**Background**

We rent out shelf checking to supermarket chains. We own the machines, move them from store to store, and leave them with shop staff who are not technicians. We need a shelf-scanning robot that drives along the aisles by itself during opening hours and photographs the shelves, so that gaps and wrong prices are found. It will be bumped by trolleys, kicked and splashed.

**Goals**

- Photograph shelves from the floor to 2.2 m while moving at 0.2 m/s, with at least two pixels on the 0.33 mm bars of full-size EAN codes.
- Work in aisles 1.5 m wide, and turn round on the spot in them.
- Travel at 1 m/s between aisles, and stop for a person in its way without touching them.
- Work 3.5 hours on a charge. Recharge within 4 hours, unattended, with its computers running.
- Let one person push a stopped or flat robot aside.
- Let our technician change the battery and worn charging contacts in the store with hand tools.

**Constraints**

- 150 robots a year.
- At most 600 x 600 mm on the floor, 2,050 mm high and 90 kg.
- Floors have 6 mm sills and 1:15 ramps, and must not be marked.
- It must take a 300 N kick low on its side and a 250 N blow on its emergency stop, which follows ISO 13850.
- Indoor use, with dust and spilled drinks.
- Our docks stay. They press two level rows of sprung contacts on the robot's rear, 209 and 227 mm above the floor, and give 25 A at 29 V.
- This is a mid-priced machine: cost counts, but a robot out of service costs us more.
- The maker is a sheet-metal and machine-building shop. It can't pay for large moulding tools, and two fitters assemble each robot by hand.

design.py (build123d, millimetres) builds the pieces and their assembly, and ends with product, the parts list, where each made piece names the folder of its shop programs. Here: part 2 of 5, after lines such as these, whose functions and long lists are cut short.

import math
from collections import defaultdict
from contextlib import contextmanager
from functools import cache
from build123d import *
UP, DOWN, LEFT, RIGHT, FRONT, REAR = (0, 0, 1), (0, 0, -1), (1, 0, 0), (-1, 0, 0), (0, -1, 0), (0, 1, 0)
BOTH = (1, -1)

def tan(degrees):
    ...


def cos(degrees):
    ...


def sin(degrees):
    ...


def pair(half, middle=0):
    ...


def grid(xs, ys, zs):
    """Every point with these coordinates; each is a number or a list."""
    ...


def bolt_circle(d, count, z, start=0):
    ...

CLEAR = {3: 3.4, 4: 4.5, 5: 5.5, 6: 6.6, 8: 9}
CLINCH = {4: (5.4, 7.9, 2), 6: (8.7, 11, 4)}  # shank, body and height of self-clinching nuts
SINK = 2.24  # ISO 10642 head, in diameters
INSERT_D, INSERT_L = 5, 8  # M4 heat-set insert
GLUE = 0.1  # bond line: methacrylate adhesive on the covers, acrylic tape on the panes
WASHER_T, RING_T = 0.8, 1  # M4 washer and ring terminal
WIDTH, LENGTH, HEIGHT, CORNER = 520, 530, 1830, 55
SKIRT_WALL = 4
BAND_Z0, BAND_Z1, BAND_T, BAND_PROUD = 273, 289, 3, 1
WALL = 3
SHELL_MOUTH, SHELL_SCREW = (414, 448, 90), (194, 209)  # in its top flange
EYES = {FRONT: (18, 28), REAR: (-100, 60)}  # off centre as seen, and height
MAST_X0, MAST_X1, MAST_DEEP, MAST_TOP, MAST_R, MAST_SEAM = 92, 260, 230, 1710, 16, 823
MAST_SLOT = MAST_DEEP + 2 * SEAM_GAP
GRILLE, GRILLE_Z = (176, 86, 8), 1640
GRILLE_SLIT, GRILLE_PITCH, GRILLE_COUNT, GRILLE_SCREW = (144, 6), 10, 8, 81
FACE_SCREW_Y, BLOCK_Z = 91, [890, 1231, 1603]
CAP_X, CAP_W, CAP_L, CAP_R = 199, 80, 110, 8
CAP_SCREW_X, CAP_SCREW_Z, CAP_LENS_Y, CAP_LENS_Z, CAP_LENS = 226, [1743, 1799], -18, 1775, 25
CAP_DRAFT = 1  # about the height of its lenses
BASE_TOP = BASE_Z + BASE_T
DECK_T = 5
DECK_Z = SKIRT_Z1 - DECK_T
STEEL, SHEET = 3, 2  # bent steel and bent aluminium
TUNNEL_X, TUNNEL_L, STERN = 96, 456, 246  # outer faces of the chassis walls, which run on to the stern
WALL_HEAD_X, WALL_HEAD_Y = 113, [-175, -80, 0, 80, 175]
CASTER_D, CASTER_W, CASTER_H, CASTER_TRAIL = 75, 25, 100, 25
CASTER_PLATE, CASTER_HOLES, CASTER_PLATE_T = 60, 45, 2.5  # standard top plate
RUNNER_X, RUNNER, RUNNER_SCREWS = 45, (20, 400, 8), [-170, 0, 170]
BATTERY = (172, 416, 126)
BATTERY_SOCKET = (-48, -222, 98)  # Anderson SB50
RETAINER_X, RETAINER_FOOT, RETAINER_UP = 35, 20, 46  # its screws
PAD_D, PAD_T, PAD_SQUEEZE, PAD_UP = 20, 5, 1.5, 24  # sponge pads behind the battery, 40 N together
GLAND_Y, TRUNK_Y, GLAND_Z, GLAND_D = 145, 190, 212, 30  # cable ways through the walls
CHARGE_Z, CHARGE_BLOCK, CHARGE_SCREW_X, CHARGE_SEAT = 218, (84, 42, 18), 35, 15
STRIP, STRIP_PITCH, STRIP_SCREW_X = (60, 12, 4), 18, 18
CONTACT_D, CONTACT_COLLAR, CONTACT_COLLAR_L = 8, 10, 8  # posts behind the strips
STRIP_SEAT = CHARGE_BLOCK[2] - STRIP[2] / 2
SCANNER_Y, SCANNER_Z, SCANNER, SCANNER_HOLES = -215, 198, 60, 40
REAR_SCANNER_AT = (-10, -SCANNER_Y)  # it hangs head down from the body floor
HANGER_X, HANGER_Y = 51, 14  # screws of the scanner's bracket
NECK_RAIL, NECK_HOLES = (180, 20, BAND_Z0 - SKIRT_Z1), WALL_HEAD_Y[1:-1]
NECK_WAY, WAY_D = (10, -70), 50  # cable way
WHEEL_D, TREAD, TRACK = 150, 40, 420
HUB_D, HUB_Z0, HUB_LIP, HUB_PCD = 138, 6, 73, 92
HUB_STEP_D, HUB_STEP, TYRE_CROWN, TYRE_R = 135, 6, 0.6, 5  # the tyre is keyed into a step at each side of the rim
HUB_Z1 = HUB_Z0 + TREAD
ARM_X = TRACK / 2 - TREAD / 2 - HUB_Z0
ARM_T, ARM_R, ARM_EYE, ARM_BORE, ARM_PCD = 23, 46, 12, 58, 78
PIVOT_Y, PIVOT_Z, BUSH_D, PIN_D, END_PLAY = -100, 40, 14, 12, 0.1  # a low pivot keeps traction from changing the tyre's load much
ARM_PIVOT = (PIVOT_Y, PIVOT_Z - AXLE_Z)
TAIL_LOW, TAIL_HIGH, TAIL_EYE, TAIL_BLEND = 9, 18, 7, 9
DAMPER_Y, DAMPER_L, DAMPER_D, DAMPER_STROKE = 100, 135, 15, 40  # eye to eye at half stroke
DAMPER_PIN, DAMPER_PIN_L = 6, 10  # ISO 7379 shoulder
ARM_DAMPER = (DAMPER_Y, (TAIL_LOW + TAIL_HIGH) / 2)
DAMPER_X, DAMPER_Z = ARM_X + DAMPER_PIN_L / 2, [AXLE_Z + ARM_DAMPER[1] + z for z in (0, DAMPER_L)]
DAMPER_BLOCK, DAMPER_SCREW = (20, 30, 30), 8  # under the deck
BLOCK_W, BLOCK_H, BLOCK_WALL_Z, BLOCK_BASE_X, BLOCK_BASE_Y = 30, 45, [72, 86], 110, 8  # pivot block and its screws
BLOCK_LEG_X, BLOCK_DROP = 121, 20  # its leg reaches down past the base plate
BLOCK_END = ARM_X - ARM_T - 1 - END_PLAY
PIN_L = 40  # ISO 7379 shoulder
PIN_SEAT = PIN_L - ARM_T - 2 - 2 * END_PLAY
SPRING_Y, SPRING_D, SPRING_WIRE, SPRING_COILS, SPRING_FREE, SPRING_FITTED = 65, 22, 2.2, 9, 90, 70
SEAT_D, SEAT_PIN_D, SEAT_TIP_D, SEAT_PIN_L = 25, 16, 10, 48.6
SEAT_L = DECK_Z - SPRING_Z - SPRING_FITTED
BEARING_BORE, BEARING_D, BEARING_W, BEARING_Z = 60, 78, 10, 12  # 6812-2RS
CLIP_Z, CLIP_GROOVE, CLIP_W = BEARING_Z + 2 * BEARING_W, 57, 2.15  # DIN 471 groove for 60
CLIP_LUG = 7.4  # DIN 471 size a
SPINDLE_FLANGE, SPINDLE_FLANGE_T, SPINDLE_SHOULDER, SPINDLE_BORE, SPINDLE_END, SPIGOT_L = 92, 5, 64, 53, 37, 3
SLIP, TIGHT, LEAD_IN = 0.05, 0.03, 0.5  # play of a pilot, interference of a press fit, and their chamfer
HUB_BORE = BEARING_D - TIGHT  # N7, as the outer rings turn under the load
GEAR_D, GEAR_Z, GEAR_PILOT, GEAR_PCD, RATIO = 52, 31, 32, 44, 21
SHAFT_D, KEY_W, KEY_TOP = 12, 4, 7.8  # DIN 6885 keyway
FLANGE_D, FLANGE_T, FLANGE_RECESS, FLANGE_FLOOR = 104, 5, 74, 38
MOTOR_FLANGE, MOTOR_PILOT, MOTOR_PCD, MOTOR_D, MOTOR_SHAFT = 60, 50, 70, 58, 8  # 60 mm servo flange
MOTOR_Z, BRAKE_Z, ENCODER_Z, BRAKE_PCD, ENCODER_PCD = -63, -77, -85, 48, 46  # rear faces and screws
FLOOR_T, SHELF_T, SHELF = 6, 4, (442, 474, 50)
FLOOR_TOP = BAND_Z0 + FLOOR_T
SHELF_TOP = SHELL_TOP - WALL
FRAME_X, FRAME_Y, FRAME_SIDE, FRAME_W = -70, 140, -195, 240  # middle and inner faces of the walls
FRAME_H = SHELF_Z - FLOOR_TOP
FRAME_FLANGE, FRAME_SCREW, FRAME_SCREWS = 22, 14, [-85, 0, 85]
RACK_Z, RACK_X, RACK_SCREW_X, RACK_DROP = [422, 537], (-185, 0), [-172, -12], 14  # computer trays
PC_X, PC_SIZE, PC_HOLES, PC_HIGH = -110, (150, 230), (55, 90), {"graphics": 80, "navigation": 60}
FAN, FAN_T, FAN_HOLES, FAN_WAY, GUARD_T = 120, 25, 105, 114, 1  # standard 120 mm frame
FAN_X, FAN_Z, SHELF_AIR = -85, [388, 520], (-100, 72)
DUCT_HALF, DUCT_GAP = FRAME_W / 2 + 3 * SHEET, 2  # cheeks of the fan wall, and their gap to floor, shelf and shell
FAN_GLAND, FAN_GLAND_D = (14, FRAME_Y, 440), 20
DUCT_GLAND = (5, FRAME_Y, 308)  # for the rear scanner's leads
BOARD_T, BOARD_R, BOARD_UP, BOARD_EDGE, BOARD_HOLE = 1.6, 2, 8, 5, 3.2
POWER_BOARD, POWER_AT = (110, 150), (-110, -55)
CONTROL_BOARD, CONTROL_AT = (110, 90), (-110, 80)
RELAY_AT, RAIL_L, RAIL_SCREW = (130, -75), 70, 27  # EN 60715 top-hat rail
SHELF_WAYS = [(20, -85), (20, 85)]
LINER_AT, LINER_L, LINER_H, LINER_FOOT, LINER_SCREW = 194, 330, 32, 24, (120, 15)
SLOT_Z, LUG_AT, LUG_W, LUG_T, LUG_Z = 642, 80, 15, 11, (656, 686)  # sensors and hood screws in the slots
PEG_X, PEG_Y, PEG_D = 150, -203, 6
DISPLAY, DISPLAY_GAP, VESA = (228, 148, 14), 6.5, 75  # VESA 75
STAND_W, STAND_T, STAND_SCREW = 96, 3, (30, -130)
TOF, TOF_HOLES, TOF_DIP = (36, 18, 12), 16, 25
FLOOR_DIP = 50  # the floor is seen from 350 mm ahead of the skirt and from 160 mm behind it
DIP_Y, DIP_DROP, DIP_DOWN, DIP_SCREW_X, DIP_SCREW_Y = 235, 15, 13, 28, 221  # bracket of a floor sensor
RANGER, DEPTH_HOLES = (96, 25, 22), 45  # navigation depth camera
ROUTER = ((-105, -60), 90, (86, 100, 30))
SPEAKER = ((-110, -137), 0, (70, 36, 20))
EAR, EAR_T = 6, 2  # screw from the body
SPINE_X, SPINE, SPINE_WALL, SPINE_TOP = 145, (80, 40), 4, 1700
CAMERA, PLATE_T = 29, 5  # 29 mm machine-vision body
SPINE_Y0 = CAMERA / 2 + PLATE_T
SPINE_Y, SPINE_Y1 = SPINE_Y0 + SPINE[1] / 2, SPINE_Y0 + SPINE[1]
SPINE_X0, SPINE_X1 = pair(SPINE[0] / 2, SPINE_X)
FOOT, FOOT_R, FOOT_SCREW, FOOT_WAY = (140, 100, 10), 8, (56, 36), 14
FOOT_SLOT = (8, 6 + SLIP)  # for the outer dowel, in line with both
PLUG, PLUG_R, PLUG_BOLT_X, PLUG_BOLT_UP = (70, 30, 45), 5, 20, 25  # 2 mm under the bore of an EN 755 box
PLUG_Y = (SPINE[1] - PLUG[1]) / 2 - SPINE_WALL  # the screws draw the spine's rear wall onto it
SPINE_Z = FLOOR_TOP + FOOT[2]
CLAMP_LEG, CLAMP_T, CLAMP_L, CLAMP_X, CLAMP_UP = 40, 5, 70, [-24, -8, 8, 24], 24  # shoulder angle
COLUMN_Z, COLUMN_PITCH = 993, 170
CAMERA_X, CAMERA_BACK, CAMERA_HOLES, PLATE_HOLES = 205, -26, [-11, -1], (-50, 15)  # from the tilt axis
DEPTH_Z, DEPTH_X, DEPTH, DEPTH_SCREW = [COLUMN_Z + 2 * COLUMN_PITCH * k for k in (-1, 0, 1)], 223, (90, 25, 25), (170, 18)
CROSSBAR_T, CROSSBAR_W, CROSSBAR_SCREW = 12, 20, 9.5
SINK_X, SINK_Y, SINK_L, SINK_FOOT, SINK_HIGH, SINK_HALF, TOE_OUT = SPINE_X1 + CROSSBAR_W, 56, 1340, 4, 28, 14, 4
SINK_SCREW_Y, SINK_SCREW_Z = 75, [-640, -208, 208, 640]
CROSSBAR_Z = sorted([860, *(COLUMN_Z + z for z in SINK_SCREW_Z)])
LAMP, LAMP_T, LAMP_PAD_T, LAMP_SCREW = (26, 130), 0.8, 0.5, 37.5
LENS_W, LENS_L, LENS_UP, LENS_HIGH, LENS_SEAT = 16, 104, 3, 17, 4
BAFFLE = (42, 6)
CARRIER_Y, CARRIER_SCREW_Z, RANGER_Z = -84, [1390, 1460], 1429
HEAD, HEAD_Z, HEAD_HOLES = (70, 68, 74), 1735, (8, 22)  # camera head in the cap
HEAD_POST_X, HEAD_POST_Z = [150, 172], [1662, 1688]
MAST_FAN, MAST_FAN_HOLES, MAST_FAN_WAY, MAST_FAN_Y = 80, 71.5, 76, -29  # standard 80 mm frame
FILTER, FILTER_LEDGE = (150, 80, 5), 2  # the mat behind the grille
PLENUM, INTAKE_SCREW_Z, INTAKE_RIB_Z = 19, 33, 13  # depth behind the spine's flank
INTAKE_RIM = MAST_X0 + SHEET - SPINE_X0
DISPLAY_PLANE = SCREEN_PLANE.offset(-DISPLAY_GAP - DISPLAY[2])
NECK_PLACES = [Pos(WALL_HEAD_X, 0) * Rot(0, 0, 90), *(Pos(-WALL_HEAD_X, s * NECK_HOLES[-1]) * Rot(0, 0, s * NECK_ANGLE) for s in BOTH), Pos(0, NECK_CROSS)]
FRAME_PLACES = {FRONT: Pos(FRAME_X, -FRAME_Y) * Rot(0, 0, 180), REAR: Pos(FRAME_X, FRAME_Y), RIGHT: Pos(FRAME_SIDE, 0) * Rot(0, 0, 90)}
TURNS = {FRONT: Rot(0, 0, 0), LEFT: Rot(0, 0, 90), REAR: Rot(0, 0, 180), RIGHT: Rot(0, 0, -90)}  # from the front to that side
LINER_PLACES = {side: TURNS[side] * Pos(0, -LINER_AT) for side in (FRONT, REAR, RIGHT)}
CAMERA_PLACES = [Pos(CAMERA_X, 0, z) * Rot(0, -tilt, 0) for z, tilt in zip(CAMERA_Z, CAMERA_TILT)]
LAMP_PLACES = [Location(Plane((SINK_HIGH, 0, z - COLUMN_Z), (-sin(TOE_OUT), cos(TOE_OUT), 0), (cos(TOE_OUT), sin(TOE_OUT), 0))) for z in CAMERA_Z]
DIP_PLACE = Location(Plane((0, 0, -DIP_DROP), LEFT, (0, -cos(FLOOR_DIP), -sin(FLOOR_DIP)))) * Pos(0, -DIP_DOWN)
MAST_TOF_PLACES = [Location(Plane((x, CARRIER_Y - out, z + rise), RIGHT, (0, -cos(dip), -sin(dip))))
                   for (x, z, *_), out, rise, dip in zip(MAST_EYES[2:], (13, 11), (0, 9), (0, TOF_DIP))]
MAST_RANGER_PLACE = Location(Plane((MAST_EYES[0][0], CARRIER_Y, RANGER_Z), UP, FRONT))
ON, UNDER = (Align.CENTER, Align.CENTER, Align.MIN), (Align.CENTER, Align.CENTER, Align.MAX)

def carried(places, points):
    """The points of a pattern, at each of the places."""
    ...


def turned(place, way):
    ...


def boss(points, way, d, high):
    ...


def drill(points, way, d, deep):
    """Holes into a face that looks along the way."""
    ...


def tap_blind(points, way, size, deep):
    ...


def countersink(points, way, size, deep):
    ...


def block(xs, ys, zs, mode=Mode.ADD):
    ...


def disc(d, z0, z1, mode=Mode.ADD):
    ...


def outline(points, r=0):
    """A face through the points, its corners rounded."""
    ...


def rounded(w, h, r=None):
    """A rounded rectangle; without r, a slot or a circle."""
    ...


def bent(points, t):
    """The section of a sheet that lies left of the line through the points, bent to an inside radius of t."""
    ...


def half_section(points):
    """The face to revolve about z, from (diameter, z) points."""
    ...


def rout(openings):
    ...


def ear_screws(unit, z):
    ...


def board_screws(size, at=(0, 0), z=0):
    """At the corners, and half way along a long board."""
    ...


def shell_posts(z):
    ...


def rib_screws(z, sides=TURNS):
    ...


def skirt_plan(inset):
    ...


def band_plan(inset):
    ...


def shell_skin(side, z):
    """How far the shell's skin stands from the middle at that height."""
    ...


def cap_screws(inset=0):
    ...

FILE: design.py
def make_charge_block():
    """It stays in place, with its posts, when worn strips are changed from outside."""
    long, wide, high = CHARGE_BLOCK
    with BuildPart() as insulator:
        extrude(rounded(long, wide, 6), amount=high)
        with BuildSketch(Plane.XY.offset(high)), GridLocations(0, STRIP_PITCH, 1, 2):
            RectangleRounded(STRIP[0] + 0.6, STRIP[1] + 0.6, 3)
        extrude(amount=-STRIP[2] / 2, mode=Mode.SUBTRACT)
        drill(grid(pair(STRIP_SCREW_X), pair(STRIP_PITCH / 2), high), UP, CONTACT_D - TIGHT, high)
        drill(grid(pair(CHARGE_SCREW_X), 0, high), UP, CLEAR[4], high)
        drill(grid(pair(CHARGE_SCREW_X), 0, high), UP, 8.5, high - CHARGE_SEAT)
    return insulator.part


def make_charge_strip():
    with BuildPart() as strip:
        extrude(rounded(STRIP[0], STRIP[1], 3), amount=STRIP[2])
        countersink(grid(pair(STRIP_SCREW_X), 0, STRIP[2]), UP, 4, STRIP[2])
    return strip.part


def contact_profile():
    """From the end that bears on the strip, as (diameter, z)."""
    tip = STRIP_SEAT + END_PLAY
    return [(CONTACT_D - 2 * LEAD_IN, tip), (CONTACT_D, tip - LEAD_IN), (CONTACT_D, 0), (CONTACT_COLLAR, 0)]


def make_contact_post():
    """Strip and ring terminal are screwed to its ends, metal on metal; its knurled shank is melted into the nylon block."""
    profile = contact_profile()
    with BuildPart() as post:
        revolve(half_section([(0, profile[0][1]), *profile, (CONTACT_COLLAR, -CONTACT_COLLAR_L), (0, -CONTACT_COLLAR_L)]), Axis.Z)
        tap_blind([(0, 0, profile[0][1])], UP, 4, 9)
        tap_blind([(0, 0, -CONTACT_COLLAR_L)], DOWN, 4, 9)
    return post.part


def neck_screws(z):
    return carried(NECK_PLACES, grid(NECK_HOLES, 0, z))


def wall_head_screws(z):
    return grid(pair(WALL_HEAD_X), WALL_HEAD_Y, z)


def apart(points, others):
    return [p for p in points if all(math.dist(p, q) > 1 for q in others)]


def deck_nuts(z):
    """Under the neck rails, but for the screws that go on into the chassis walls."""
    return apart(neck_screws(z), wall_head_screws(z))


def damper_screws(z):
    return grid(pair(ARM_X - DAMPER_BLOCK[0] / 2), pair(DAMPER_SCREW, DAMPER_Y), z)


def make_deck():
    with BuildPart() as deck:
        extrude(skirt_plan(SKIRT_WALL + 0.5), amount=DECK_T)
        rout([(Pos(0, SCANNER_Y) * rounded(SCANNER + 4, SCANNER + 4, 4), DECK_T)])
        drill([(*REAR_SCANNER_AT, DECK_T)], UP, SCANNER, DECK_T)
        drill(wall_head_screws(DECK_T) + grid(pair(ARM_X - ARM_T / 2), SPRING_Y, DECK_T), UP, CLEAR[6], DECK_T)
        drill(damper_screws(DECK_T), UP, CLEAR[5], DECK_T)
        drill(deck_nuts(DECK_T), UP, CLINCH[6][0], DECK_T)
        drill(rib_screws(DECK_T), UP, CLEAR[4], DECK_T)
        drill(grid(pair(HANGER_X), pair(HANGER_Y, SCANNER_Y), DECK_T), UP, 4, DECK_T)
        drill([(*NECK_WAY, DECK_T)], UP, WAY_D, DECK_T)
    return deck.part


def make_scanner_bracket():
    half, top = SCANNER / 2 + 7, DECK_Z - SCANNER_Z - SHEET
    with BuildPart() as bracket:
        side = [(half, -SHEET), (half, top), (HANGER_X + 9, top)]
        extrude(Plane.XZ * bent([(-x, z) for x, z in side[::-1]] + side, SHEET), amount=SCANNER / 2 + 1, both=True)
        drill(grid(pair(SCANNER_HOLES / 2), pair(SCANNER_HOLES / 2), 0), UP, CLEAR[3], SHEET)
        drill(grid(pair(HANGER_X), pair(HANGER_Y), top), DOWN, CLEAR[4], SHEET)
    return bracket.part


def make_neck_rail():
    """Four of these carry the body over the laser slot, between the backs of the two scanners."""
    with BuildPart() as rail:
        Box(*NECK_RAIL, align=ON)
        drill(grid(NECK_HOLES, 0, 0), DOWN, CLEAR[6], NECK_RAIL[2])
    return rail.part


# ================================================================ Wheel drive
def make_pivot_block():
    """The shoulder of the pivot screw stands in a bore, H7, so that its thread takes no bending."""
    long, leg = BLOCK_END - TUNNEL_X, BLOCK_LEG_X - TUNNEL_X
    with BuildPart() as piece:
        section = [(0, 0), (leg, 0), (leg, -BLOCK_DROP), (long, -BLOCK_DROP), (long, BLOCK_H), (0, BLOCK_H)]
        extrude(Plane.XZ * outline(section), amount=BLOCK_W / 2, both=True)
        drill([(long, 0, PIVOT_Z - BASE_TOP)], LEFT, PIN_D, PIN_SEAT)
        drill([(long, 0, PIVOT_Z - BASE_TOP)], LEFT, 10, long - leg)
        tap_blind(grid(0, 0, [z - BASE_TOP for z in BLOCK_WALL_Z]), RIGHT, 6, 15)
        tap_blind(grid(BLOCK_BASE_X - TUNNEL_X, pair(BLOCK_BASE_Y), 0), DOWN, 6, 13)
    return piece.part


def arm_outline():
    way, spread = math.degrees(math.atan2(*ARM_PIVOT[::-1])), math.degrees(math.acos((ARM_R - ARM_EYE) / math.hypot(*ARM_PIVOT)))
    upper, lower = ([(x + r * cos(angle), y + r * sin(angle)) for (x, y), r in (((0, 0), ARM_R), (ARM_PIVOT, ARM_EYE))] for angle in pair(spread, way))
    with BuildSketch() as sketch:
        Circle(ARM_R)
        with Locations(ARM_PIVOT):
            Circle(ARM_EYE)
        Polygon(*upper, *lower[::-1], align=None)
        Polygon((0, TAIL_LOW), (DAMPER_Y, TAIL_LOW), (DAMPER_Y, TAIL_HIGH), (0, TAIL_HIGH), align=None)
        with Locations(ARM_DAMPER):
            Circle(TAIL_EYE)
        fillet(sketch.vertices().filter_by_position(Axis.X, ARM_R / 2, DAMPER_Y).filter_by_position(Axis.Y, TAIL_LOW - 1, TAIL_HIGH + 1), TAIL_BLEND)
    return sketch.face()


def make_swing_arm():
    """Alike on both faces, so that it serves both sides."""
    with BuildPart() as arm:
        extrude(arm_outline(), amount=ARM_T, dir=DOWN)
        drill([(0, 0, 0)], UP, ARM_BORE, ARM_T)
        drill([(*ARM_PIVOT, 0)], UP, BUSH_D, ARM_T)
        chamfer([e for e in arm.edges().filter_by(GeomType.CIRCLE) if e.is_closed], LEAD_IN)
        drill([*bolt_circle(ARM_PCD, 6, 0), (*ARM_DAMPER, 0)], UP, 5, ARM_T)
        drill([(SPRING_Y, TAIL_HIGH, -ARM_T / 2)], REAR, 4, TAIL_HIGH - TAIL_LOW)
    return arm.part


def spindle_profile():
    """Outside of the spindle, from its outer end inward, and its inside, back outward, as (diameter, z)."""
    c, spigot = LEAD_IN, ARM_BORE - SLIP
    nose = [(BEARING_BORE - 2, SPINDLE_END), (BEARING_BORE, SPINDLE_END - 1), (BEARING_BORE, BEARING_Z), (SPINDLE_SHOULDER, BEARING_Z),
            (SPINDLE_SHOULDER, SPINDLE_FLANGE_T), (SPINDLE_FLANGE, SPINDLE_FLANGE_T)]
    back = [(SPINDLE_FLANGE, 0), (spigot, 0), (spigot, c - SPIGOT_L), (spigot - 2 * c, -SPIGOT_L)]
    bore = [(SPINDLE_BORE + 2 * c, -SPIGOT_L), (SPINDLE_BORE, c - SPIGOT_L), (SPINDLE_BORE, GEAR_Z), (GEAR_PILOT + 2 * c, GEAR_Z),
            (GEAR_PILOT, GEAR_Z + c), (GEAR_PILOT, SPINDLE_END)]
    return nose, back, bore


def make_spindle():
    """The hollow axle: the reducer lies inside it, the wheel bearings on it."""
    nose, back, bore = spindle_profile()
    with BuildPart() as spindle:
        revolve(half_section(nose + back + bore), Axis.Z)
        groove = [(CLIP_GROOVE, CLIP_Z), (BEARING_D, CLIP_Z), (BEARING_D, CLIP_Z + CLIP_W), (CLIP_GROOVE, CLIP_Z + CLIP_W)]
        revolve(half_section(groove), Axis.Z, mode=Mode.SUBTRACT)
        countersink(bolt_circle(ARM_PCD, 6, SPINDLE_FLANGE_T), UP, 5, SPINDLE_FLANGE_T)
        countersink(bolt_circle(GEAR_PCD, 4, SPINDLE_END), UP, 4, SPINDLE_END - GEAR_Z)
    return spindle.part


def hub_profile():
    side = [(HUB_STEP_D, 0), (HUB_STEP_D, HUB_STEP), (HUB_D, HUB_STEP)]
    rim = [(d, HUB_Z1 - z) for d, z in side] + [(d, HUB_Z0 + z) for d, z in side[::-1]]
    bore = [(HUB_BORE + 2, HUB_Z1), (HUB_BORE, HUB_Z1 - 1), (HUB_BORE, BEARING_Z), (HUB_LIP, BEARING_Z), (HUB_LIP, HUB_Z0)]
    return rim, bore


def make_hub():
    rim, bore = hub_profile()
    with BuildPart() as hub:
        revolve(half_section(rim + bore[::-1]), Axis.Z)
        tap_blind(bolt_circle(HUB_PCD, 6, HUB_Z1), UP, 5, 13)
    return hub.part


def make_tyre():
    """Non-marking polyurethane, 90 Shore A, moulded onto the hub's blasted and primed rim."""
    seat = [(d / 2, z - HUB_Z0 - TREAD / 2) for d, z in hub_profile()[0]]
    shoulders = [(WHEEL_D / 2 - TYRE_CROWN, z) for z in pair(TREAD / 2)]
    with BuildPart() as tyre:
        with BuildSketch(Plane.XZ) as section:
            with BuildLine():
                Polyline(shoulders[1], *seat, shoulders[0])
                ThreePointArc(shoulders[0], (WHEEL_D / 2, 0), shoulders[1])
            make_face()
            fillet(section.vertices().group_by(Axis.X)[-1], TYRE_R)
        revolve(axis=Axis.Z)
    return tyre.part


def flange_profile():
    c, spigot, tip, top = LEAD_IN, HUB_BORE - SLIP, CLIP_Z + END_PLAY, HUB_Z1 + FLANGE_T
    outside = [(spigot - 2 * c, tip), (spigot, tip + c), (spigot, HUB_Z1), (FLANGE_D, HUB_Z1), (FLANGE_D, top - 1), (FLANGE_D - 2, top)]
    inside = [(FLANGE_RECESS, tip), (FLANGE_RECESS, FLANGE_FLOOR), (SHAFT_D + 2 * c, FLANGE_FLOOR), (SHAFT_D, FLANGE_FLOOR + c), (SHAFT_D, top)]
    return outside, inside


def make_drive_flange():
    """Keyed to the reducer's shaft; it turns the hub and shuts the bearings in."""
    outside, inside = flange_profile()
    with BuildPart() as flange:
        revolve(half_section(outside + inside[::-1]), Axis.Z)
        block((0, KEY_TOP), pair(KEY_W / 2), (FLANGE_FLOOR, HUB_Z1 + FLANGE_T), Mode.SUBTRACT)
        drill(bolt_circle(HUB_PCD, 6, HUB_Z1 + FLANGE_T), UP, CLEAR[5], FLANGE_T)
    return flange.part


def make_spring():
    with BuildPart() as spring:
        disc(SPRING_D, 0, SPRING_FITTED)
        disc(SPRING_D - 2 * SPRING_WIRE, 0, SPRING_FITTED, Mode.SUBTRACT)
    return spring.part


def seat_profile():
    return [(SEAT_TIP_D - 2 * LEAD_IN, -SEAT_PIN_L), (SEAT_TIP_D, LEAD_IN - SEAT_PIN_L), (SEAT_TIP_D, -SEAT_PIN_L / 2), (SEAT_PIN_D, -5), (SEAT_PIN_D, 0), (SEAT_D, 0)]


def make_spring_seat():
    """Hangs under the deck; its pin centres the spring, tapers to let the spring's foot swing, and meets the bump stop."""
    with BuildPart() as seat:
        revolve(half_section([(0, -SEAT_PIN_L), *seat_profile(), (SEAT_D, SEAT_L), (0, SEAT_L)]), Axis.Z)
        tap_blind([(0, 0, SEAT_L)], UP, 6, 14)
    return seat.part


def make_damper_block():
    """Hangs under the deck, and takes the pin of the damper's upper eye."""
    with BuildPart() as piece:
        Box(*DAMPER_BLOCK, align=UNDER)
        tap_blind(grid(0, pair(DAMPER_SCREW), 0), UP, 5, 13)
        drill([(DAMPER_BLOCK[0] / 2, 0, DAMPER_Z[1] - DECK_Z)], LEFT, 5, DAMPER_BLOCK[0])
    return piece.part


# ================================================================ Body frame
def frame_screws(z):
    return carried(FRAME_PLACES.values(), grid(FRAME_SCREWS, FRAME_SCREW, z))


def foot_screws(z):
    return grid(pair(FOOT_SCREW[0], SPINE_X), pair(FOOT_SCREW[1], SPINE_Y), z)


def make_body_floor():
    t = FLOOR_T
    with BuildPart() as floor:
        extrude(band_plan(BAND_T + GLUE), amount=t)
        drill([(*NECK_WAY, t)], UP, WAY_D, t)
        drill([(0, SCANNER_Y, t)], UP, SCANNER, t)
        rout([(Pos(REAR_SCANNER_AT) * rounded(SCANNER + 4, SCANNER + 4, 4), t)])
        drill(carried([Pos(REAR_SCANNER_AT)], grid(pair(HANGER_X), pair(HANGER_Y), t)), UP, 4, t)
        drill(rib_screws(t), UP, 9, t)  # a driver reaches the skirt's screws
        countersink(neck_screws(t), UP, 6, t)
        countersink(foot_screws(0), DOWN, 6, t)
        drill(grid(pair(FOOT_SCREW[0], SPINE_X), SPINE_Y, t), UP, 6, t)  # dowels, H7
        drill(frame_screws(t) + shell_posts(t) + grid(RELAY_AT[0], pair(RAIL_SCREW, RELAY_AT[1]), t), UP, 4, t)
        drill(board_screws(POWER_BOARD, POWER_AT, t) + board_screws(CONTROL_BOARD, CONTROL_AT, t), UP, 3, t)
    return floor.part


def frame_wall():
    """A channel whose inner face is y = 0, with its flanges toward +y."""
    with BuildPart() as wall:
        extrude(Plane.YZ * bent([(FRAME_FLANGE, FRAME_H), (0, FRAME_H), (0, 0), (FRAME_FLANGE, 0)], SHEET), amount=FRAME_W / 2, both=True)
        drill(grid(FRAME_SCREWS, FRAME_SCREW, 0), DOWN, CLEAR[4], SHEET)
        drill(grid(FRAME_SCREWS, FRAME_SCREW, FRAME_H), UP, CLINCH[4][0], SHEET)
    return wall.part


def rack_holes(s):
    return grid([s * (x - FRAME_X) for x in RACK_SCREW_X], 0, [z - RACK_DROP - FLOOR_TOP for z in RACK_Z])


def make_frame_wall():
    """Front and right side of the frame, with air windows."""
    with BuildPart() as wall:
        add(frame_wall())
        drill(rack_holes(-1), FRONT, CLEAR[4], SHEET)
        with BuildSketch(Plane((20, 0, FRAME_H / 2), LEFT, FRONT)), GridLocations(0, 108, 1, 3):
            RectangleRounded(120, 76, 15)
        extrude(amount=-SHEET, mode=Mode.SUBTRACT)
    return wall.part


def fan_nuts():
    return [p for z in FAN_Z for p in grid(pair(FAN_HOLES / 2, FAN_X - FRAME_X), 0, pair(FAN_HOLES / 2, z - FLOOR_TOP))]


def duct_depth(s, z):
    """From the fan wall to the edge of a cheek, which follows the inside of the shell."""
    into_corner = max(0, abs(FRAME_X + s * DUCT_HALF) - shell_skin(LEFT, FLOOR_TOP + z) + CORNER)
    return round(shell_skin(REAR, FLOOR_TOP + z) - CORNER + math.sqrt((CORNER - WALL) ** 2 - into_corner ** 2) - DUCT_GAP - FRAME_Y, 1)


def make_fan_wall():
    """With floor and shelf, its cheeks form a duct from the fans to the shell's vents."""
    root, levels = 3 * SHEET, [DUCT_GAP, FRAME_H / 2, FRAME_H - DUCT_GAP]
    with BuildPart() as wall:
        add(frame_wall())
        extrude(Plane.XY.offset(root) * bent([(-DUCT_HALF, root), (-DUCT_HALF, 0), (DUCT_HALF, 0), (DUCT_HALF, root)], SHEET), amount=FRAME_H - 2 * root, dir=UP)
        for s in BOTH:
            cheek = [(root, levels[0]), *[(duct_depth(s, z), z) for z in levels], (root, levels[-1])]
            extrude(Plane.YZ.offset(s * DUCT_HALF) * outline(cheek), amount=SHEET, dir=(-s, 0, 0))
        for gland, d in ((FAN_GLAND, FAN_GLAND_D), (DUCT_GLAND, GLAND_D)):
            drill(carried([Pos(-FRAME_X, -FRAME_Y, -FLOOR_TOP)], [gland]), FRONT, d, SHEET)
        drill(rack_holes(1), FRONT, CLEAR[4], SHEET)
        drill(grid(FAN_X - FRAME_X, 0, [z - FLOOR_TOP for z in FAN_Z]), FRONT, FAN_WAY, SHEET)
        drill(fan_nuts(), FRONT, CLINCH[4][0], SHEET)
    return wall.part


def make_computer_tray():
    with BuildPart() as tray:
        section = bent([(FRAME_Y, -FRAME_FLANGE), (FRAME_Y, 0), (-FRAME_Y, 0), (-FRAME_Y, -FRAME_FLANGE)], SHEET)
        extrude(Plane.YZ.offset(RACK_X[0] - PC_X) * section, amount=RACK_X[1] - RACK_X[0], dir=LEFT)
        for s in BOTH:
            drill(grid([x - PC_X for x in RACK_SCREW_X], s * FRAME_Y, -RACK_DROP), (0, s, 0), CLINCH[4][0], SHEET)
        drill(grid(pair(PC_HOLES[0]), pair(PC_HOLES[1]), 0), UP, CLEAR[4], SHEET)
    return tray.part


def dip_screws(z):
    return carried([TURNS[side] * Pos(x, 0) for side, (x, _) in EYES.items()], grid(pair(DIP_SCREW_X), -DIP_SCREW_Y, z))


def liner_screws(z):
    return carried(LINER_PLACES.values(), grid(pair(LINER_SCREW[0]), LINER_SCREW[1], z))

def make_shelf():
    """Top of the frame: it carries shell, hood and screen, and steadies the mast."""
    t, half = SHELF_T, MAST_SLOT / 2 + 1
    with BuildPart() as shelf:
        extrude(rounded(*SHELF), amount=t)
        notch = [(75, -half), (WIDTH, -half), (WIDTH, half), (SPINE_X1 - 2, half), (SPINE_X1 - 2, SPINE_Y1 + 1), (75, SPINE_Y1 + 1)]
        rout([(outline(notch, 5), t)])
        drill([(*at, t) for at in SHELF_WAYS], UP, WAY_D, t)
        drill([(*SHELF_AIR, t)], UP, FAN_WAY, t)
        drill(grid(pair(PEG_X), PEG_Y, t), UP, CLEAR[PEG_D], t)
        countersink(frame_screws(t), UP, 4, t)
        drill(grid([SPINE_X + x for x in CLAMP_X], SPINE_Y1 + CLAMP_UP, t), UP, 4, t)
        drill(grid(pair(SHELL_SCREW[0]), pair(SHELL_SCREW[1]), t) + grid(pair(STAND_SCREW[0]), STAND_SCREW[1], t), UP, 4, t)
        drill(dip_screws(t) + liner_screws(t) + ear_screws(ROUTER, t) + ear_screws(SPEAKER, t), UP, 4, t)
    return shelf.part


def make_slot_liner():
    """Black angle behind a slot of the hood; it takes a sensor and the hood's screws."""
    z = SLOT_Z - SHELF_TOP
    with BuildPart() as liner:
        extrude(Plane.YZ * bent([(0, LINER_H), (0, 0), (LINER_FOOT, 0)], SHEET), amount=LINER_L / 2, both=True)
        drill(grid(pair(LINER_SCREW[0]), LINER_SCREW[1], 0), DOWN, CLEAR[4], SHEET)
        drill(grid(pair(TOF_HOLES / 2) + pair(DEPTH_HOLES / 2), 0, z), FRONT, CLEAR[3], SHEET)
        drill(grid(pair(LUG_AT), 0, z), FRONT, CLINCH[4][0], SHEET)
    return liner.part


def make_floor_sensor_bracket():
    long, back, half = DIP_DOWN + 9, DIP_Y - DIP_SCREW_Y, DIP_SCREW_X + 8
    with BuildPart() as bracket:
        section = [(back + 8, 0), (0, 0), (0, -DIP_DROP), (long * sin(FLOOR_DIP), -DIP_DROP - long * cos(FLOOR_DIP))]
        extrude(Plane.YZ * bent(section, SHEET), amount=TOF[0] / 2 + 1, both=True)
        block(pair(half), pair(8, back), (-SHEET, 0))
        drill(grid(pair(DIP_SCREW_X), back, 0), UP, CLEAR[4], SHEET)
        drill(carried([DIP_PLACE], grid(pair(TOF_HOLES / 2), 0, 0)), turned(DIP_PLACE, UP), CLEAR[3], SHEET)
    return bracket.part


def make_screen_stand():
    back = Pos(0, -STAND_SCREW[1], -SHELF_TOP) * Location(DISPLAY_PLANE)
    head, chin = (p[1:] for p in carried([back], grid(0, [VESA / 2 + 10, -VESA / 2 - 20], 0)))
    with BuildPart() as stand:
        extrude(Plane.YZ * bent([head, chin, (-35, 45), (-35, 0), (12, 0)], STAND_T), amount=STAND_W / 2, both=True)
        drill(grid(pair(STAND_SCREW[0]), 0, 0), DOWN, CLEAR[4], STAND_T)
        drill(carried([back], grid(pair(VESA / 2), pair(VESA / 2), 0)), turned(back, UP), CLEAR[4], STAND_T)
    return stand.part


def circuit_board(size, screws, t=BOARD_T):
    with BuildPart() as board:
        extrude(rounded(*size, BOARD_R), amount=t)
        drill(screws, DOWN, BOARD_HOLE, t)
    return board.part


def make_power_board():
    return circuit_board(POWER_BOARD, board_screws(POWER_BOARD))


def make_control_board():
    return circuit_board(CONTROL_BOARD, board_screws(CONTROL_BOARD))


def make_lamp_board():
    return circuit_board(LAMP, grid(0, pair(LAMP_SCREW), 0), LAMP_T)  # thin FR4 with thermal vias in place of a metal core


def make_lamp_pad():
    """Insulating, heat-conducting silicone sheet, 1.5 W/mK, between a lamp board and its rail."""
    return circuit_board(LAMP, grid(0, pair(LAMP_SCREW), 0), LAMP_PAD_T)


# ================================================================ Mast
def foot_ways(z):
    """Two neck screws pass through the mast's foot."""
    return grid(WALL_HEAD_X - SPINE_X, [y - SPINE_Y for y in NECK_HOLES[1:]], z)


def make_mast_foot():
    """A plate with a plug that the spine stands over. One dowel places it, and the other, in a slot, only keeps it from turning."""
    t = FOOT[2]
    with BuildPart() as foot:
        extrude(rounded(FOOT[0], FOOT[1], FOOT_R), amount=t)
        extrude(Pos(0, PLUG_Y, t) * rounded(PLUG[0], PLUG[1], PLUG_R), amount=PLUG[2])
        chamfer(foot.edges().group_by(Axis.Z)[-1], 1)
        drill(grid(pair(FOOT_SCREW[0]), pair(FOOT_SCREW[1]), t), UP, 6, t)  # M6
        drill([(-FOOT_SCREW[0], 0, t)], UP, 6, t)  # inner dowel, H7
        extrude(Pos(FOOT_SCREW[0], 0) * rounded(*FOOT_SLOT), amount=t, mode=Mode.SUBTRACT)
        drill(foot_ways(t), UP, FOOT_WAY, t)
        drill(grid(pair(PLUG_BOLT_X), PLUG_Y + PLUG[1] / 2, t + PLUG_BOLT_UP), REAR, 8, PLUG[1])
    return foot.part


def plate_screws(places, y):
    return carried(places, grid(PLATE_HOLES[0], y, pair(PLATE_HOLES[1])))


def make_spine():
    here = [Pos(-SPINE_X, -SPINE_Y, -SPINE_Z)]
    brackets = plate_screws(CAMERA_PLACES, SPINE_Y0) + grid(HEAD_POST_X, SPINE_Y0, HEAD_POST_Z)
    brackets += [p for z in DEPTH_Z for p in grid(DEPTH_SCREW[0], SPINE_Y0, pair(DEPTH_SCREW[1], z))]
    with BuildPart() as spine:
        with BuildSketch():
            Rectangle(*SPINE)
            Rectangle(SPINE[0] - 2 * SPINE_WALL, SPINE[1] - 2 * SPINE_WALL, mode=Mode.SUBTRACT)
        extrude(amount=SPINE_TOP - SPINE_Z)
        drill(carried(here, brackets), FRONT, 4, SPINE_WALL)
        drill(carried(here, grid(SPINE_X1, pair(CROSSBAR_SCREW, SPINE_Y), CROSSBAR_Z)), LEFT, 4, SPINE_WALL)
        drill(grid(CLAMP_X, SPINE[1] / 2, SHELF_TOP + CLAMP_UP - SPINE_Z), REAR, 4, SPINE_WALL)
        drill(grid(pair(PLUG_BOLT_X), SPINE[1] / 2, PLUG_BOLT_UP), REAR, CLEAR[8], SPINE_WALL)
        drill(carried(here, grid(SPINE_X0, SPINE_Y, pair(INTAKE_SCREW_Z, GRILLE_Z))), RIGHT, 4, SPINE_WALL)
    return spine.part


def make_shoulder_angle():
    """Its holes are a size over their M4 screws, to take up the frame's tolerances."""
    with BuildPart() as angle:
        section = [(0, 0), (CLAMP_LEG, 0), (CLAMP_LEG, CLAMP_T), (CLAMP_T, CLAMP_T), (CLAMP_T, CLAMP_LEG), (0, CLAMP_LEG)]
        extrude(Plane.YZ * outline(section), amount=CLAMP_L / 2, both=True)
        drill(grid(CLAMP_X, CLAMP_UP, 0), DOWN, CLEAR[5], CLAMP_T)
        drill(grid(CLAMP_X, 0, CLAMP_UP), FRONT, CLEAR[5], CLAMP_T)
    return angle.part


def make_crossbar():
    """Screwed across the spine; it carries the lamp rails, and its horns the mast's face."""
    tip = MAST_X1 - WALL - SPINE_X1
    horn = [(0, FACE_SCREW_Y + 6), (tip, FACE_SCREW_Y + 6), (tip, FACE_SCREW_Y - 6), (CROSSBAR_W, FACE_SCREW_Y - 6)]
    with BuildPart() as bar:
        extrude(outline(horn + [(x, -y) for x, y in horn[::-1]], 2), amount=CROSSBAR_T / 2, both=True)
        countersink(grid(CROSSBAR_W, pair(CROSSBAR_SCREW, SPINE_Y), 0), LEFT, 4, CROSSBAR_W)
        tap_blind(grid(CROSSBAR_W, pair(SINK_SCREW_Y), 0) + grid(tip, pair(FACE_SCREW_Y), 0), LEFT, 4, 11)
    return bar.part


def lamp_rail_section():
    """Foot, web, two pairs of fins, and a table that is turned away from the cameras."""
    half, web, toe = SINK_HALF, 4, SINK_SCREW_Y + 5 - SINK_Y

    def flank(s):
        fins = [p for x in (9, 15.5) for p in ((x, s * web), (x, s * half), (x + 2, s * half), (x + 2, s * web))]
        return [(SINK_FOOT, s * web), *fins, *[(SINK_HIGH - under - s * y * tan(TOE_OUT), s * y) for under, y in ((3, web), (3, half), (0, half))]]

    return [(0, -half), (SINK_FOOT, -half), *flank(-1), *flank(1)[::-1], (SINK_FOOT, toe), (0, toe)]


def make_lamp_rail():
    """Heat sink of one column of lamps; turned end for end it is the other."""
    y = SINK_SCREW_Y - SINK_Y
    with BuildPart() as rail:
        extrude(outline(lamp_rail_section()), amount=SINK_L / 2, both=True)
        drill(grid(0, y, SINK_SCREW_Z), RIGHT, CLEAR[4], SINK_FOOT)
        drill(grid(0, y, [COLUMN_Z - z for z in CARRIER_SCREW_Z]), RIGHT, 4, SINK_FOOT)
        tap_blind(carried(LAMP_PLACES, grid(0, pair(LAMP_SCREW), 0)), turned(LAMP_PLACES[0], UP), 3, 8)
    return rail.part


def make_baffle():
    """Keeps the lamps' light out of the lenses."""
    with BuildPart() as baffle:
        Box(BAFFLE[0], SINK_L, BAFFLE[1], align=ON)
    return baffle.part


def make_camera_plate():
    """The spine's holes set each camera's tilt."""
    x, y = PLATE_HOLES
    edge = [(x - 8, y + 8), (x + 10, y + 8), (-14, 10), (7, 10)]
    with BuildPart() as plate:
        extrude(outline(edge + [(u, -v) for u, v in edge[::-1]], 4), amount=PLATE_T)
        drill(grid(x, pair(y), 0), DOWN, CLEAR[4], PLATE_T)
        drill(grid(CAMERA_HOLES, 0, 0), DOWN, CLEAR[3], PLATE_T)
    return plate.part


def make_depth_bracket():
    x = DEPTH_SCREW[0] - DEPTH_X
    with BuildPart() as bracket:
        extrude(bent([(0, -12), (0, SPINE_Y0), (x - 10, SPINE_Y0)], SHEET), amount=29, both=True)
        drill(grid(0, 0, pair(DEPTH_HOLES / 2)), LEFT, CLEAR[3], SHEET)
        drill(grid(x, SPINE_Y0, pair(DEPTH_SCREW[1])), REAR, CLEAR[4], SHEET)
    return bracket.part


def make_sensor_carrier():
    """On the front lamp rail; it holds a depth camera and two time-of-flight sensors behind the mast's openings."""
    here = Pos(-SINK_X, -CARRIER_Y, -RANGER_Z)
    with BuildPart() as carrier:
        block((-5, 33), (0, 3), (-98, 46))
        block((-5, 0), (0, 17), (-98, 46))
        for place in MAST_TOF_PLACES:
            with Locations(here * place):
                Box(TOF[0], TOF[1] - 4, 18, align=UNDER)
        block((0, 40), (3, 30), (-110, 50), Mode.SUBTRACT)
        for place in MAST_TOF_PLACES:
            drill(carried([here * place], grid(pair(TOF_HOLES / 2), 0, 0)), turned(place, UP), CLEAR[3], 8)
            drill(carried([here * place], grid(pair(TOF_HOLES / 2), 0, -8)), turned(place, UP), 6.5, 40)
        drill(carried([here * MAST_RANGER_PLACE], grid(pair(DEPTH_HOLES / 2), 0, 0)), FRONT, CLEAR[3], 3)
        drill(carried([here], grid(SINK_X, -SINK_SCREW_Y, CARRIER_SCREW_Z)), LEFT, CLEAR[4], 8)
    return carrier.part


def mast_fan_screws(z):
    return grid(pair(MAST_FAN_HOLES / 2, MAST_FAN_Y), pair(MAST_FAN_HOLES / 2), z)


def make_intake_box():
    """The filter mat lies in its mouth, on a ledge and two ribs; the plenum behind leads the whole mat's air to the fan."""
    (long, wide, thick), (_, high, r) = FILTER, GRILLE
    seat, end = INTAKE_RIM + thick, long / 2 + WALL
    room = rounded(long - 2 * FILTER_LEDGE, wide - 2 * FILTER_LEDGE, 3)
    with BuildPart() as box:
        extrude(Pos(0, 0, INTAKE_RIM) * rounded(2 * end, high, r), amount=PLENUM - INTAKE_RIM)
        extrude(Pos(0, 0, INTAKE_RIM) * rounded(2 * GRILLE_SCREW + 12, 12), amount=-INTAKE_RIM)
        extrude(Pos(0, 0, INTAKE_RIM) * rounded(long, wide, r - WALL), amount=thick, mode=Mode.SUBTRACT)
        extrude(Pos(0, 0, seat) * room, amount=PLENUM - WALL - seat, mode=Mode.SUBTRACT)
        block((SPINE_Y0 - WALL, SPINE_Y1 + WALL), pair(wide / 2), (0, PLENUM))
        block((SPINE_Y0 - 0.5, SPINE_Y1 + 0.5), pair(high), (0, PLENUM), Mode.SUBTRACT)  # it straddles the spine
        for z in pair(INTAKE_RIB_Z):
            block(pair(long / 2), pair(1, z), (seat, 0))
        boss(grid(SPINE_Y, pair(INTAKE_SCREW_Z), seat), UP, 13, -seat)
        countersink(grid(SPINE_Y, pair(INTAKE_SCREW_Z), seat), DOWN, 4, -seat)
        boss(mast_fan_screws(PLENUM), DOWN, 11, INSERT_L + 2)
        drill([(MAST_FAN_Y, 0, PLENUM)], UP, MAST_FAN_WAY - 1, WALL)
        drill(mast_fan_screws(PLENUM), UP, INSERT_D, INSERT_L + 2)
        drill(grid(pair(GRILLE_SCREW), 0, INTAKE_RIM), DOWN, INSERT_D, -INTAKE_RIM)
    return box.part


def make_filter_mat():
    """Washable open-cell foam; it lies loose behind the grille."""
    with BuildPart() as mat:
        extrude(rounded(FILTER[0], FILTER[1], GRILLE[2] - WALL), amount=FILTER[2])
    return mat.part


def head_screws(y):
    return grid(pair(HEAD_HOLES[0], CAP_X), y, pair(HEAD_HOLES[1], HEAD_Z + HEAD[2] / 2))


def make_head_post():
    """Rises from the spine into the cap, and carries the camera head."""
    def flat(points):
        return [(x - CAP_X, z - MAST_TOP, 0) for x, _, z in points]

    with BuildPart() as post:
        extrude(outline([(-59, -58), (-10, -58), (16, -32), (16, 94), (-15, 94), (-15, -12), (-59, -12)], 3), amount=PLATE_T)
        drill(flat(grid(HEAD_POST_X, 0, HEAD_POST_Z) + head_screws(0)), DOWN, CLEAR[4], PLATE_T)
    return post.part


# ================================================================ Bought parts
def key_socket(size, z, deep):
    with BuildSketch(Plane.XY.offset(z)) as hexagon:
        RegularPolygon(size / 2, 6, major_radius=False)
    extrude(hexagon.sketch, amount=-deep, mode=Mode.SUBTRACT)


def button_screw(d, length):
    head, high = {3: 5.7, 4: 7.6, 5: 9.5, 6: 10.5, 8: 14}[d], 0.55 * d
    with BuildPart() as screw:
        revolve(half_section([(0, -length), (d, -length), (d, 0), (head, 0), (head, 0.2 * high), (0.85 * head, 0.65 * high), (0.5 * head, high), (0, high)]), Axis.Z)
        key_socket({3: 2, 4: 2.5, 5: 3, 6: 4, 8: 5}[d], high, 0.7 * high)
    return screw.part


def sunk_screw(d, length):
    with BuildPart() as screw:
        revolve(half_section([(0, -length), (d, -length), (d, (1 - SINK) * d / 2), (SINK * d, 0), (0, 0)]), Axis.Z)
        key_socket({3: 2, 4: 2.5, 5: 3, 6: 4}[d], 0, 0.4 * d)
    return screw.part


def hexagon_nut(d, flats, high, collar=0):
    with BuildPart() as nut:
        with BuildSketch():
            RegularPolygon(flats / 2, 6, major_radius=False)
        extrude(amount=high)
        if collar:
            disc(0.9 * flats, high, high + collar)
        disc(d, 0, high + collar, Mode.SUBTRACT)
    return nut.part


def sleeve(bore, *steps):
    """A round part from (diameter, from, to) steps."""
    with BuildPart() as part:
        for step in steps:
            disc(*step)
        if bore:
            Hole(bore / 2)
    return part.part


def clinch_nut(d):
    shank, body, high = CLINCH[d]
    return sleeve(d, (shank, -0.9, 0), (body, 0, high))


def grommet(hole, t):
    return sleeve(hole - 5, (hole, 0, t), (hole + 3, -1.5, 0), (hole + 3, t, t + 1.5))


def spacer(long):
    with BuildPart() as post:
        add(hexagon_nut(3, 5.5, long))
        disc(3, -5, long - 6)
    return post.part


TIE_BASE = 5


def make_tie_mount():
    with BuildPart() as mount:
        Box(19, 19, 1.5, align=ON)
        Box(9, 9, TIE_BASE, align=ON)
        block(pair(2.6), pair(5), (1.5, 3.5), Mode.SUBTRACT)
    return mount.part


CASTER_AXLE = (0, CASTER_TRAIL, CASTER_D / 2 - CASTER_H)


def make_caster_plate():
    with BuildPart() as plate:
        extrude(rounded(CASTER_PLATE, CASTER_PLATE, 6), amount=-CASTER_PLATE_T)
        for step in ((44, -7, 0), (10, -14.1, 0), (18, -16.5, -14.1)):
            disc(*step)
        drill(grid(pair(CASTER_HOLES / 2), pair(CASTER_HOLES / 2), 0), UP, CLEAR[6], CASTER_PLATE_T)
    return plate.part


def make_caster_fork():
    _, y, z = CASTER_AXLE
    half = CASTER_W / 2 + 4
    with BuildPart() as fork:
        extrude(Plane.YZ * outline([(-16, -8), (16, -8), (y + 9, z - 8), (y - 9, z - 8), (-16, -24)], 4), amount=half, both=True)
        block(pair(half - 2.5), pair(50), (-14, -80), Mode.SUBTRACT)
        disc(46, -14, -7.1)
        disc(10.1, -14, -7, Mode.SUBTRACT)
        boss([(-half, y, z)], LEFT, 8, 2 * half)
    return fork.part


def make_caster_wheel():
    with BuildPart() as wheel:
        Cylinder(CASTER_D / 2, CASTER_W)
        fillet(wheel.edges().filter_by(GeomType.CIRCLE), 7)
        for s in BOTH:
            drill([(0, 0, s * CASTER_W / 2)], (0, 0, s), 54, 5)
        Cylinder(11, CASTER_W + 2.6)
        Hole(4.05)
    return wheel.part


def make_pivot_screw():
    with BuildPart() as screw:
        add(sleeve(0, (10, -16, 0), (PIN_D - SLIP, 0, PIN_L), (18, PIN_L, PIN_L + 9)))
        key_socket(6, PIN_L + 9, 5)
    return screw.part


def make_damper_screw():
    with BuildPart() as screw:
        add(sleeve(0, (5, -9.5, 0), (DAMPER_PIN - SLIP, 0, DAMPER_PIN_L), (10, DAMPER_PIN_L, DAMPER_PIN_L + 4.5)))
        key_socket(3, DAMPER_PIN_L + 4.5, 2.5)
    return screw.part


PISTON_D, PISTON_L, PISTON_Z, ROD_D = 12, 6, 80, 6


def damper_eye(z):
    wide = DAMPER_PIN_L - 2 * END_PLAY
    boss([(-wide / 2, 0, z)], LEFT, 2 * DAMPER_PIN, wide)
    drill([(wide / 2, 0, z)], LEFT, DAMPER_PIN, wide)


def make_damper_tube():
    with BuildPart() as tube:
        disc(DAMPER_D, DAMPER_STROKE, DAMPER_L - 14)
        disc(ROD_D, DAMPER_L - 14, DAMPER_L - 4)
        disc(PISTON_D + END_PLAY, *pair((DAMPER_STROKE + PISTON_L) / 2, PISTON_Z), Mode.SUBTRACT)
        disc(ROD_D + END_PLAY, 0, PISTON_Z, Mode.SUBTRACT)
        damper_eye(DAMPER_L)
    return tube.part


def make_damper_rod():
    with BuildPart() as rod:
        disc(ROD_D, 4, PISTON_Z)
        disc(PISTON_D, *pair(PISTON_L / 2, PISTON_Z))
        damper_eye(0)
    return rod.part


def make_thermistor():
    with BuildPart() as lug:
        disc(8, 0, RING_T)
        block((0, 16), pair(2), (0, RING_T))
        block((7, 16), pair(2), (0, 4))
        drill([(0, 0, 0)], DOWN, 4.3, RING_T)
    return lug.part


def make_circlip():
    with BuildPart() as clip:
        add(sleeve(CLIP_GROOVE, (67, 0, 2)))
        block((CLIP_GROOVE / 2, 40), pair(10), (0, 2))
        disc(CLIP_GROOVE + 2 * CLIP_LUG, 0, 2, Mode.INTERSECT)
        block((0, 40), pair(3), (0, 2), Mode.SUBTRACT)
    return clip.part


def make_key():
    with BuildPart() as key:
        block((3.5, 3.5 + KEY_W), pair(KEY_W / 2), (0, 12))
    return key.part


def make_reducer_case():
    with BuildPart() as case:
        extrude(Plane.XY.offset(-GEAR_Z) * rounded(MOTOR_FLANGE, MOTOR_FLANGE, 5), amount=6)
        disc(GEAR_D, -GEAR_Z, GEAR_Z)
        disc(GEAR_PILOT - SLIP, GEAR_Z, GEAR_Z + 3)
        for room in ((MOTOR_PILOT, -GEAR_Z, 2.5 - GEAR_Z), (16.1, -GEAR_Z, 0), (44, -12, 20), (SHAFT_D + 0.06, 0, GEAR_Z + 3)):
            disc(*room, Mode.SUBTRACT)
        drill(bolt_circle(GEAR_PCD, 4, GEAR_Z), UP, 4, 8)
        drill(bolt_circle(MOTOR_PCD, 4, -GEAR_Z, 45), DOWN, 4, 6)
    return case.part


def make_reducer_sun():
    with BuildPart() as sun:
        disc(16, 3 - GEAR_Z, -4.2)
        disc(MOTOR_SHAFT, -GEAR_Z, -11, Mode.SUBTRACT)
    return sun.part


def make_reducer_carrier():
    with BuildPart() as carrier:
        disc(43.8, -4, 19.9)
        disc(SHAFT_D, 0, HUB_Z1 + FLANGE_T + 1)
        with Locations((0, 0, FLANGE_FLOOR + 0.5)):
            add(make_key(), mode=Mode.SUBTRACT)
    return carrier.part


def make_motor_stator():
    with BuildPart() as stator:
        extrude(Plane.XY.offset(-GEAR_Z) * rounded(MOTOR_FLANGE, MOTOR_FLANGE, 5), amount=-5)
        disc(MOTOR_D, MOTOR_Z, -GEAR_Z)
        disc(MOTOR_PILOT - SLIP, -GEAR_Z, 2 - GEAR_Z)
        disc(37, MOTOR_Z + 4, -GEAR_Z - 5, Mode.SUBTRACT)
        disc(MOTOR_SHAFT + 0.06, MOTOR_Z, 0, Mode.SUBTRACT)
        drill(bolt_circle(MOTOR_PCD, 4, -GEAR_Z, 45), UP, CLEAR[4], 5)
        drill(bolt_circle(BRAKE_PCD, 3, MOTOR_Z, 30), DOWN, 3, 8)
    return stator.part


def make_motor_rotor():
    return sleeve(0, (36, MOTOR_Z + 4.1, -GEAR_Z - 5.1), (MOTOR_SHAFT, ENCODER_Z + 2, -12))


def make_brake():
    with BuildPart() as brake:
        add(sleeve(MOTOR_SHAFT + 2, (MOTOR_D - 2, BRAKE_Z, MOTOR_Z)))
        disc(40.4, MOTOR_Z - 6.1, MOTOR_Z - 1.9, Mode.SUBTRACT)
        drill(bolt_circle(BRAKE_PCD, 3, BRAKE_Z, 30), DOWN, CLEAR[3], MOTOR_Z - BRAKE_Z)
        drill(bolt_circle(ENCODER_PCD, 2, BRAKE_Z, 60), DOWN, 3, 6)
    return brake.part


def make_encoder():
    with BuildPart() as encoder:
        disc(36, ENCODER_Z, BRAKE_Z)
        extrude(Plane.XY.offset(BRAKE_Z) * Rot(0, 0, 60) * rounded(ENCODER_PCD + 8, 8), amount=-2)
        disc(26.4, BRAKE_Z - 5.2, BRAKE_Z - 0.8, Mode.SUBTRACT)
        disc(MOTOR_SHAFT + 2, ENCODER_Z + 1, BRAKE_Z, Mode.SUBTRACT)
        drill(bolt_circle(ENCODER_PCD, 2, BRAKE_Z, 60), UP, CLEAR[3], 2)
    return encoder.part


BATTERY_SCREWS = grid(pair(RETAINER_X), -BATTERY[1] / 2, RETAINER_UP - RUNNER[2])


def make_battery():
    x, y, z = BATTERY_SOCKET
    front = -BATTERY[1] / 2
    with BuildPart() as battery:
        Box(*BATTERY, align=ON)
        fillet(battery.edges().filter_by(Axis.Y), 4)
        block((x - 32, x), (y - 11, front), pair(21, z))
        block(pair(26), (front - 22, front), (60, 68))
        block(pair(21), (front - 17, front), (60, 68), Mode.SUBTRACT)
        drill(BATTERY_SCREWS, FRONT, 6, 11)
    return battery.part


def eared_unit(unit):
    long, wide, high = unit[2]
    with BuildPart() as case:
        extrude(rounded(long, wide, 2), amount=high)
        extrude(rounded(long + 4 * EAR - 2, min(wide, 40) - 6, 3), amount=EAR_T)
        drill(grid(pair(long / 2 + EAR), 0, 0), DOWN, CLEAR[4], EAR_T)
    return case.part


AERIALS = grid(pair(30), 35, ROUTER[2][2])


def make_router():
    with BuildPart() as router:
        add(eared_unit(ROUTER))
        boss(AERIALS, UP, 6.35, 6)  # SMA
    return router.part


def make_aerial():
    with BuildPart() as aerial:
        revolve(half_section([(6.35, 0), (10, 0), (10, 30), (7, 110), (0, 110), (0, 7), (6.35, 7)]), Axis.Z)
    return aerial.part


def make_main_switch():
    """Its shoulder lies behind the panel, at z = 0."""
    with BuildPart() as switch:
        Box(36, 36, 30, align=UNDER)
        disc(22, 0, 12)
        block(pair(3), pair(10), (12, 21))
    return switch.part


def make_release_switch():
    """Its bezel lies on the hood, at z = 0; drawn with the key out."""
    with BuildPart() as switch:
        add(sleeve(0, (22, -45, 0), (28, 0, 3), (18, 3, 9)))
        block(pair(1), pair(4), (3, 9), Mode.SUBTRACT)
    return switch.part


def make_stop_button():
    with BuildPart() as button:
        add(sleeve(0, (22, -45, 0), (30, 0, 12), (40, 12, 24)))
        fillet(button.edges().sort_by(Axis.Z)[-1], 6)
    return button.part


def make_scanner():
    with BuildPart() as scanner:
        extrude(rounded(SCANNER, SCANNER, 3), amount=47)
        disc(54, 47, 86)
        drill(grid(pair(SCANNER_HOLES / 2), pair(SCANNER_HOLES / 2), 0), DOWN, 3, 7)
    return scanner.part


def computer(which):
    high = PC_HIGH[which]
    with BuildPart() as case:
        Box(*PC_SIZE, high, align=ON)
        with BuildSketch(Plane.XY.offset(high)), GridLocations(10, 0, 14, 1):
            Rectangle(6, PC_SIZE[1])
        extrude(amount=-7, mode=Mode.SUBTRACT)
        drill(grid(pair(PC_HOLES[0]), pair(PC_HOLES[1]), 0), DOWN, 4, 8)
    return case.part


def fan(size, holes, way):
    with BuildPart() as frame:
        extrude(rounded(size, size, size / 20), amount=FAN_T)
        disc(way, 0, FAN_T, Mode.SUBTRACT)
        disc(0.35 * size, 1, FAN_T - 1)
        with Locations((0, 0, FAN_T / 2)), PolarLocations(way / 3, 7):
            Box(way / 3 + 1, size / 5, 1.2, rotation=(40, 0, 0))  # impeller and struts
        drill(grid(pair(holes / 2), pair(holes / 2), 0), DOWN, CLEAR[4], FAN_T)
    return frame.part


def make_fan_guard():
    with BuildPart() as guard:
        with BuildSketch():
            for r in range(FAN_WAY // 2 + 2, 12, -8):
                Circle(r)
                Circle(r - 2, mode=Mode.SUBTRACT)
            for angle in pair(45):
                Rectangle(FAN_HOLES / cos(45), 3, rotation=angle)
            with GridLocations(FAN_HOLES, FAN_HOLES, 2, 2):
                Circle(5)
                Circle(CLEAR[4] / 2, mode=Mode.SUBTRACT)
        extrude(amount=GUARD_T)
    return guard.part


def make_lamp_lens():
    """It stands over the LEDs on two feet, through which the board's screws pass."""
    with BuildPart() as lens:
        block(pair(LENS_W / 2), pair(LENS_L / 2), (LENS_UP, LENS_HIGH - LENS_W / 2))
        boss([(0, -LENS_L / 2, LENS_HIGH - LENS_W / 2)], REAR, LENS_W, LENS_L)
        split(bisect_by=Plane.XY.offset(LENS_UP))
        boss(grid(0, pair(LAMP_SCREW), 0), UP, 7.5, LENS_UP)
        drill(grid(0, pair(LAMP_SCREW), LENS_HIGH), UP, CLEAR[3], LENS_HIGH)
        drill(grid(0, pair(LAMP_SCREW), LENS_HIGH), UP, 6.2, LENS_HIGH - LENS_SEAT)
    return lens.part


def make_battery_pad():
    with BuildPart() as pad:
        disc(PAD_D, -PAD_T, 0)
    return pad.part


def make_relay_rail():
    side = [(13.5, 0), (13.5, 6.5), (17.5, 6.5)]
    with BuildPart() as rail:
        extrude(Plane.XZ * bent([(-x, z) for x, z in side[::-1]] + side, 1), amount=RAIL_L / 2, both=True)
        drill(grid(0, pair(RAIL_SCREW), 0), DOWN, CLEAR[4], 1)
    return rail.part


def rail_unit(long, wide, high):
    """It clips over the top-hat rail."""
    with BuildPart() as case:
        block(pair(long / 2), pair(wide / 2), (4, high))
        block(pair(17.6), pair(wide), (6.4, 7.5), Mode.SUBTRACT)
        block(pair(17), pair(wide), (4, 7), Mode.SUBTRACT)
    return case.part


def sensor(size, holes, lenses):
    """Its back lies on z = 0; lenses are (x, diameter)."""
    with BuildPart() as case:
        extrude(rounded(size[0], size[1], 4), amount=size[2])
        for x, d in lenses:
            drill([(x, 0, size[2])], UP, d, 1)
        drill(grid(pair(holes / 2), 0, 0), DOWN, 3, 6)
    return case.part


def make_camera():
    """It looks along +x."""
    with BuildPart() as camera:
        block((CAMERA_BACK, 4), pair(CAMERA / 2), pair(CAMERA / 2))
        boss([(4, 0, 0)], LEFT, 25.4, 6)  # C-mount
        boss([(10, 0, 0)], LEFT, CAMERA, 30)
        drill([(40, 0, 0)], LEFT, 23, 2)
        drill(grid(CAMERA_HOLES, CAMERA / 2, 0), REAR, 3, 6)
    return camera.part


HEAD_AT = Pos(CAP_X, CAMERA / 2 - HEAD[1] / 2, HEAD_Z)
HEAD_BACK = carried([HEAD_AT.inverse()], head_screws(CAMERA / 2))
HEAD_FRONT = carried([HEAD_AT.inverse()], cap_screws(WALL))


def make_camera_head():
    y = CAP_LENS_Y - HEAD_AT.position.Y
    with BuildPart() as head:
        Box(*HEAD, align=ON)
        chamfer(head.edges().filter_by(Axis.Z), 4)
        split(bisect_by=Plane(HEAD_FRONT[0], z_dir=(0, cos(CAP_DRAFT), -sin(CAP_DRAFT))))
        for s in BOTH:
            boss([(s * HEAD[0] / 2, y, CAP_LENS_Z - HEAD_Z)], (s, 0, 0), 20, 1.5)
        boss([(0, y, HEAD[2])], UP, 20, 16)
        drill(HEAD_BACK, REAR, 4, 8)
        drill(carried([Pos(0, -1)], HEAD_FRONT), FRONT, 3, 9)
    return head.part


def make_display():
    with BuildPart() as display:
        extrude(rounded(DISPLAY[0], DISPLAY[1], 4), amount=DISPLAY[2])
        drill(grid(pair(VESA / 2), pair(VESA / 2), 0), DOWN, 4, 7)
    return display.part
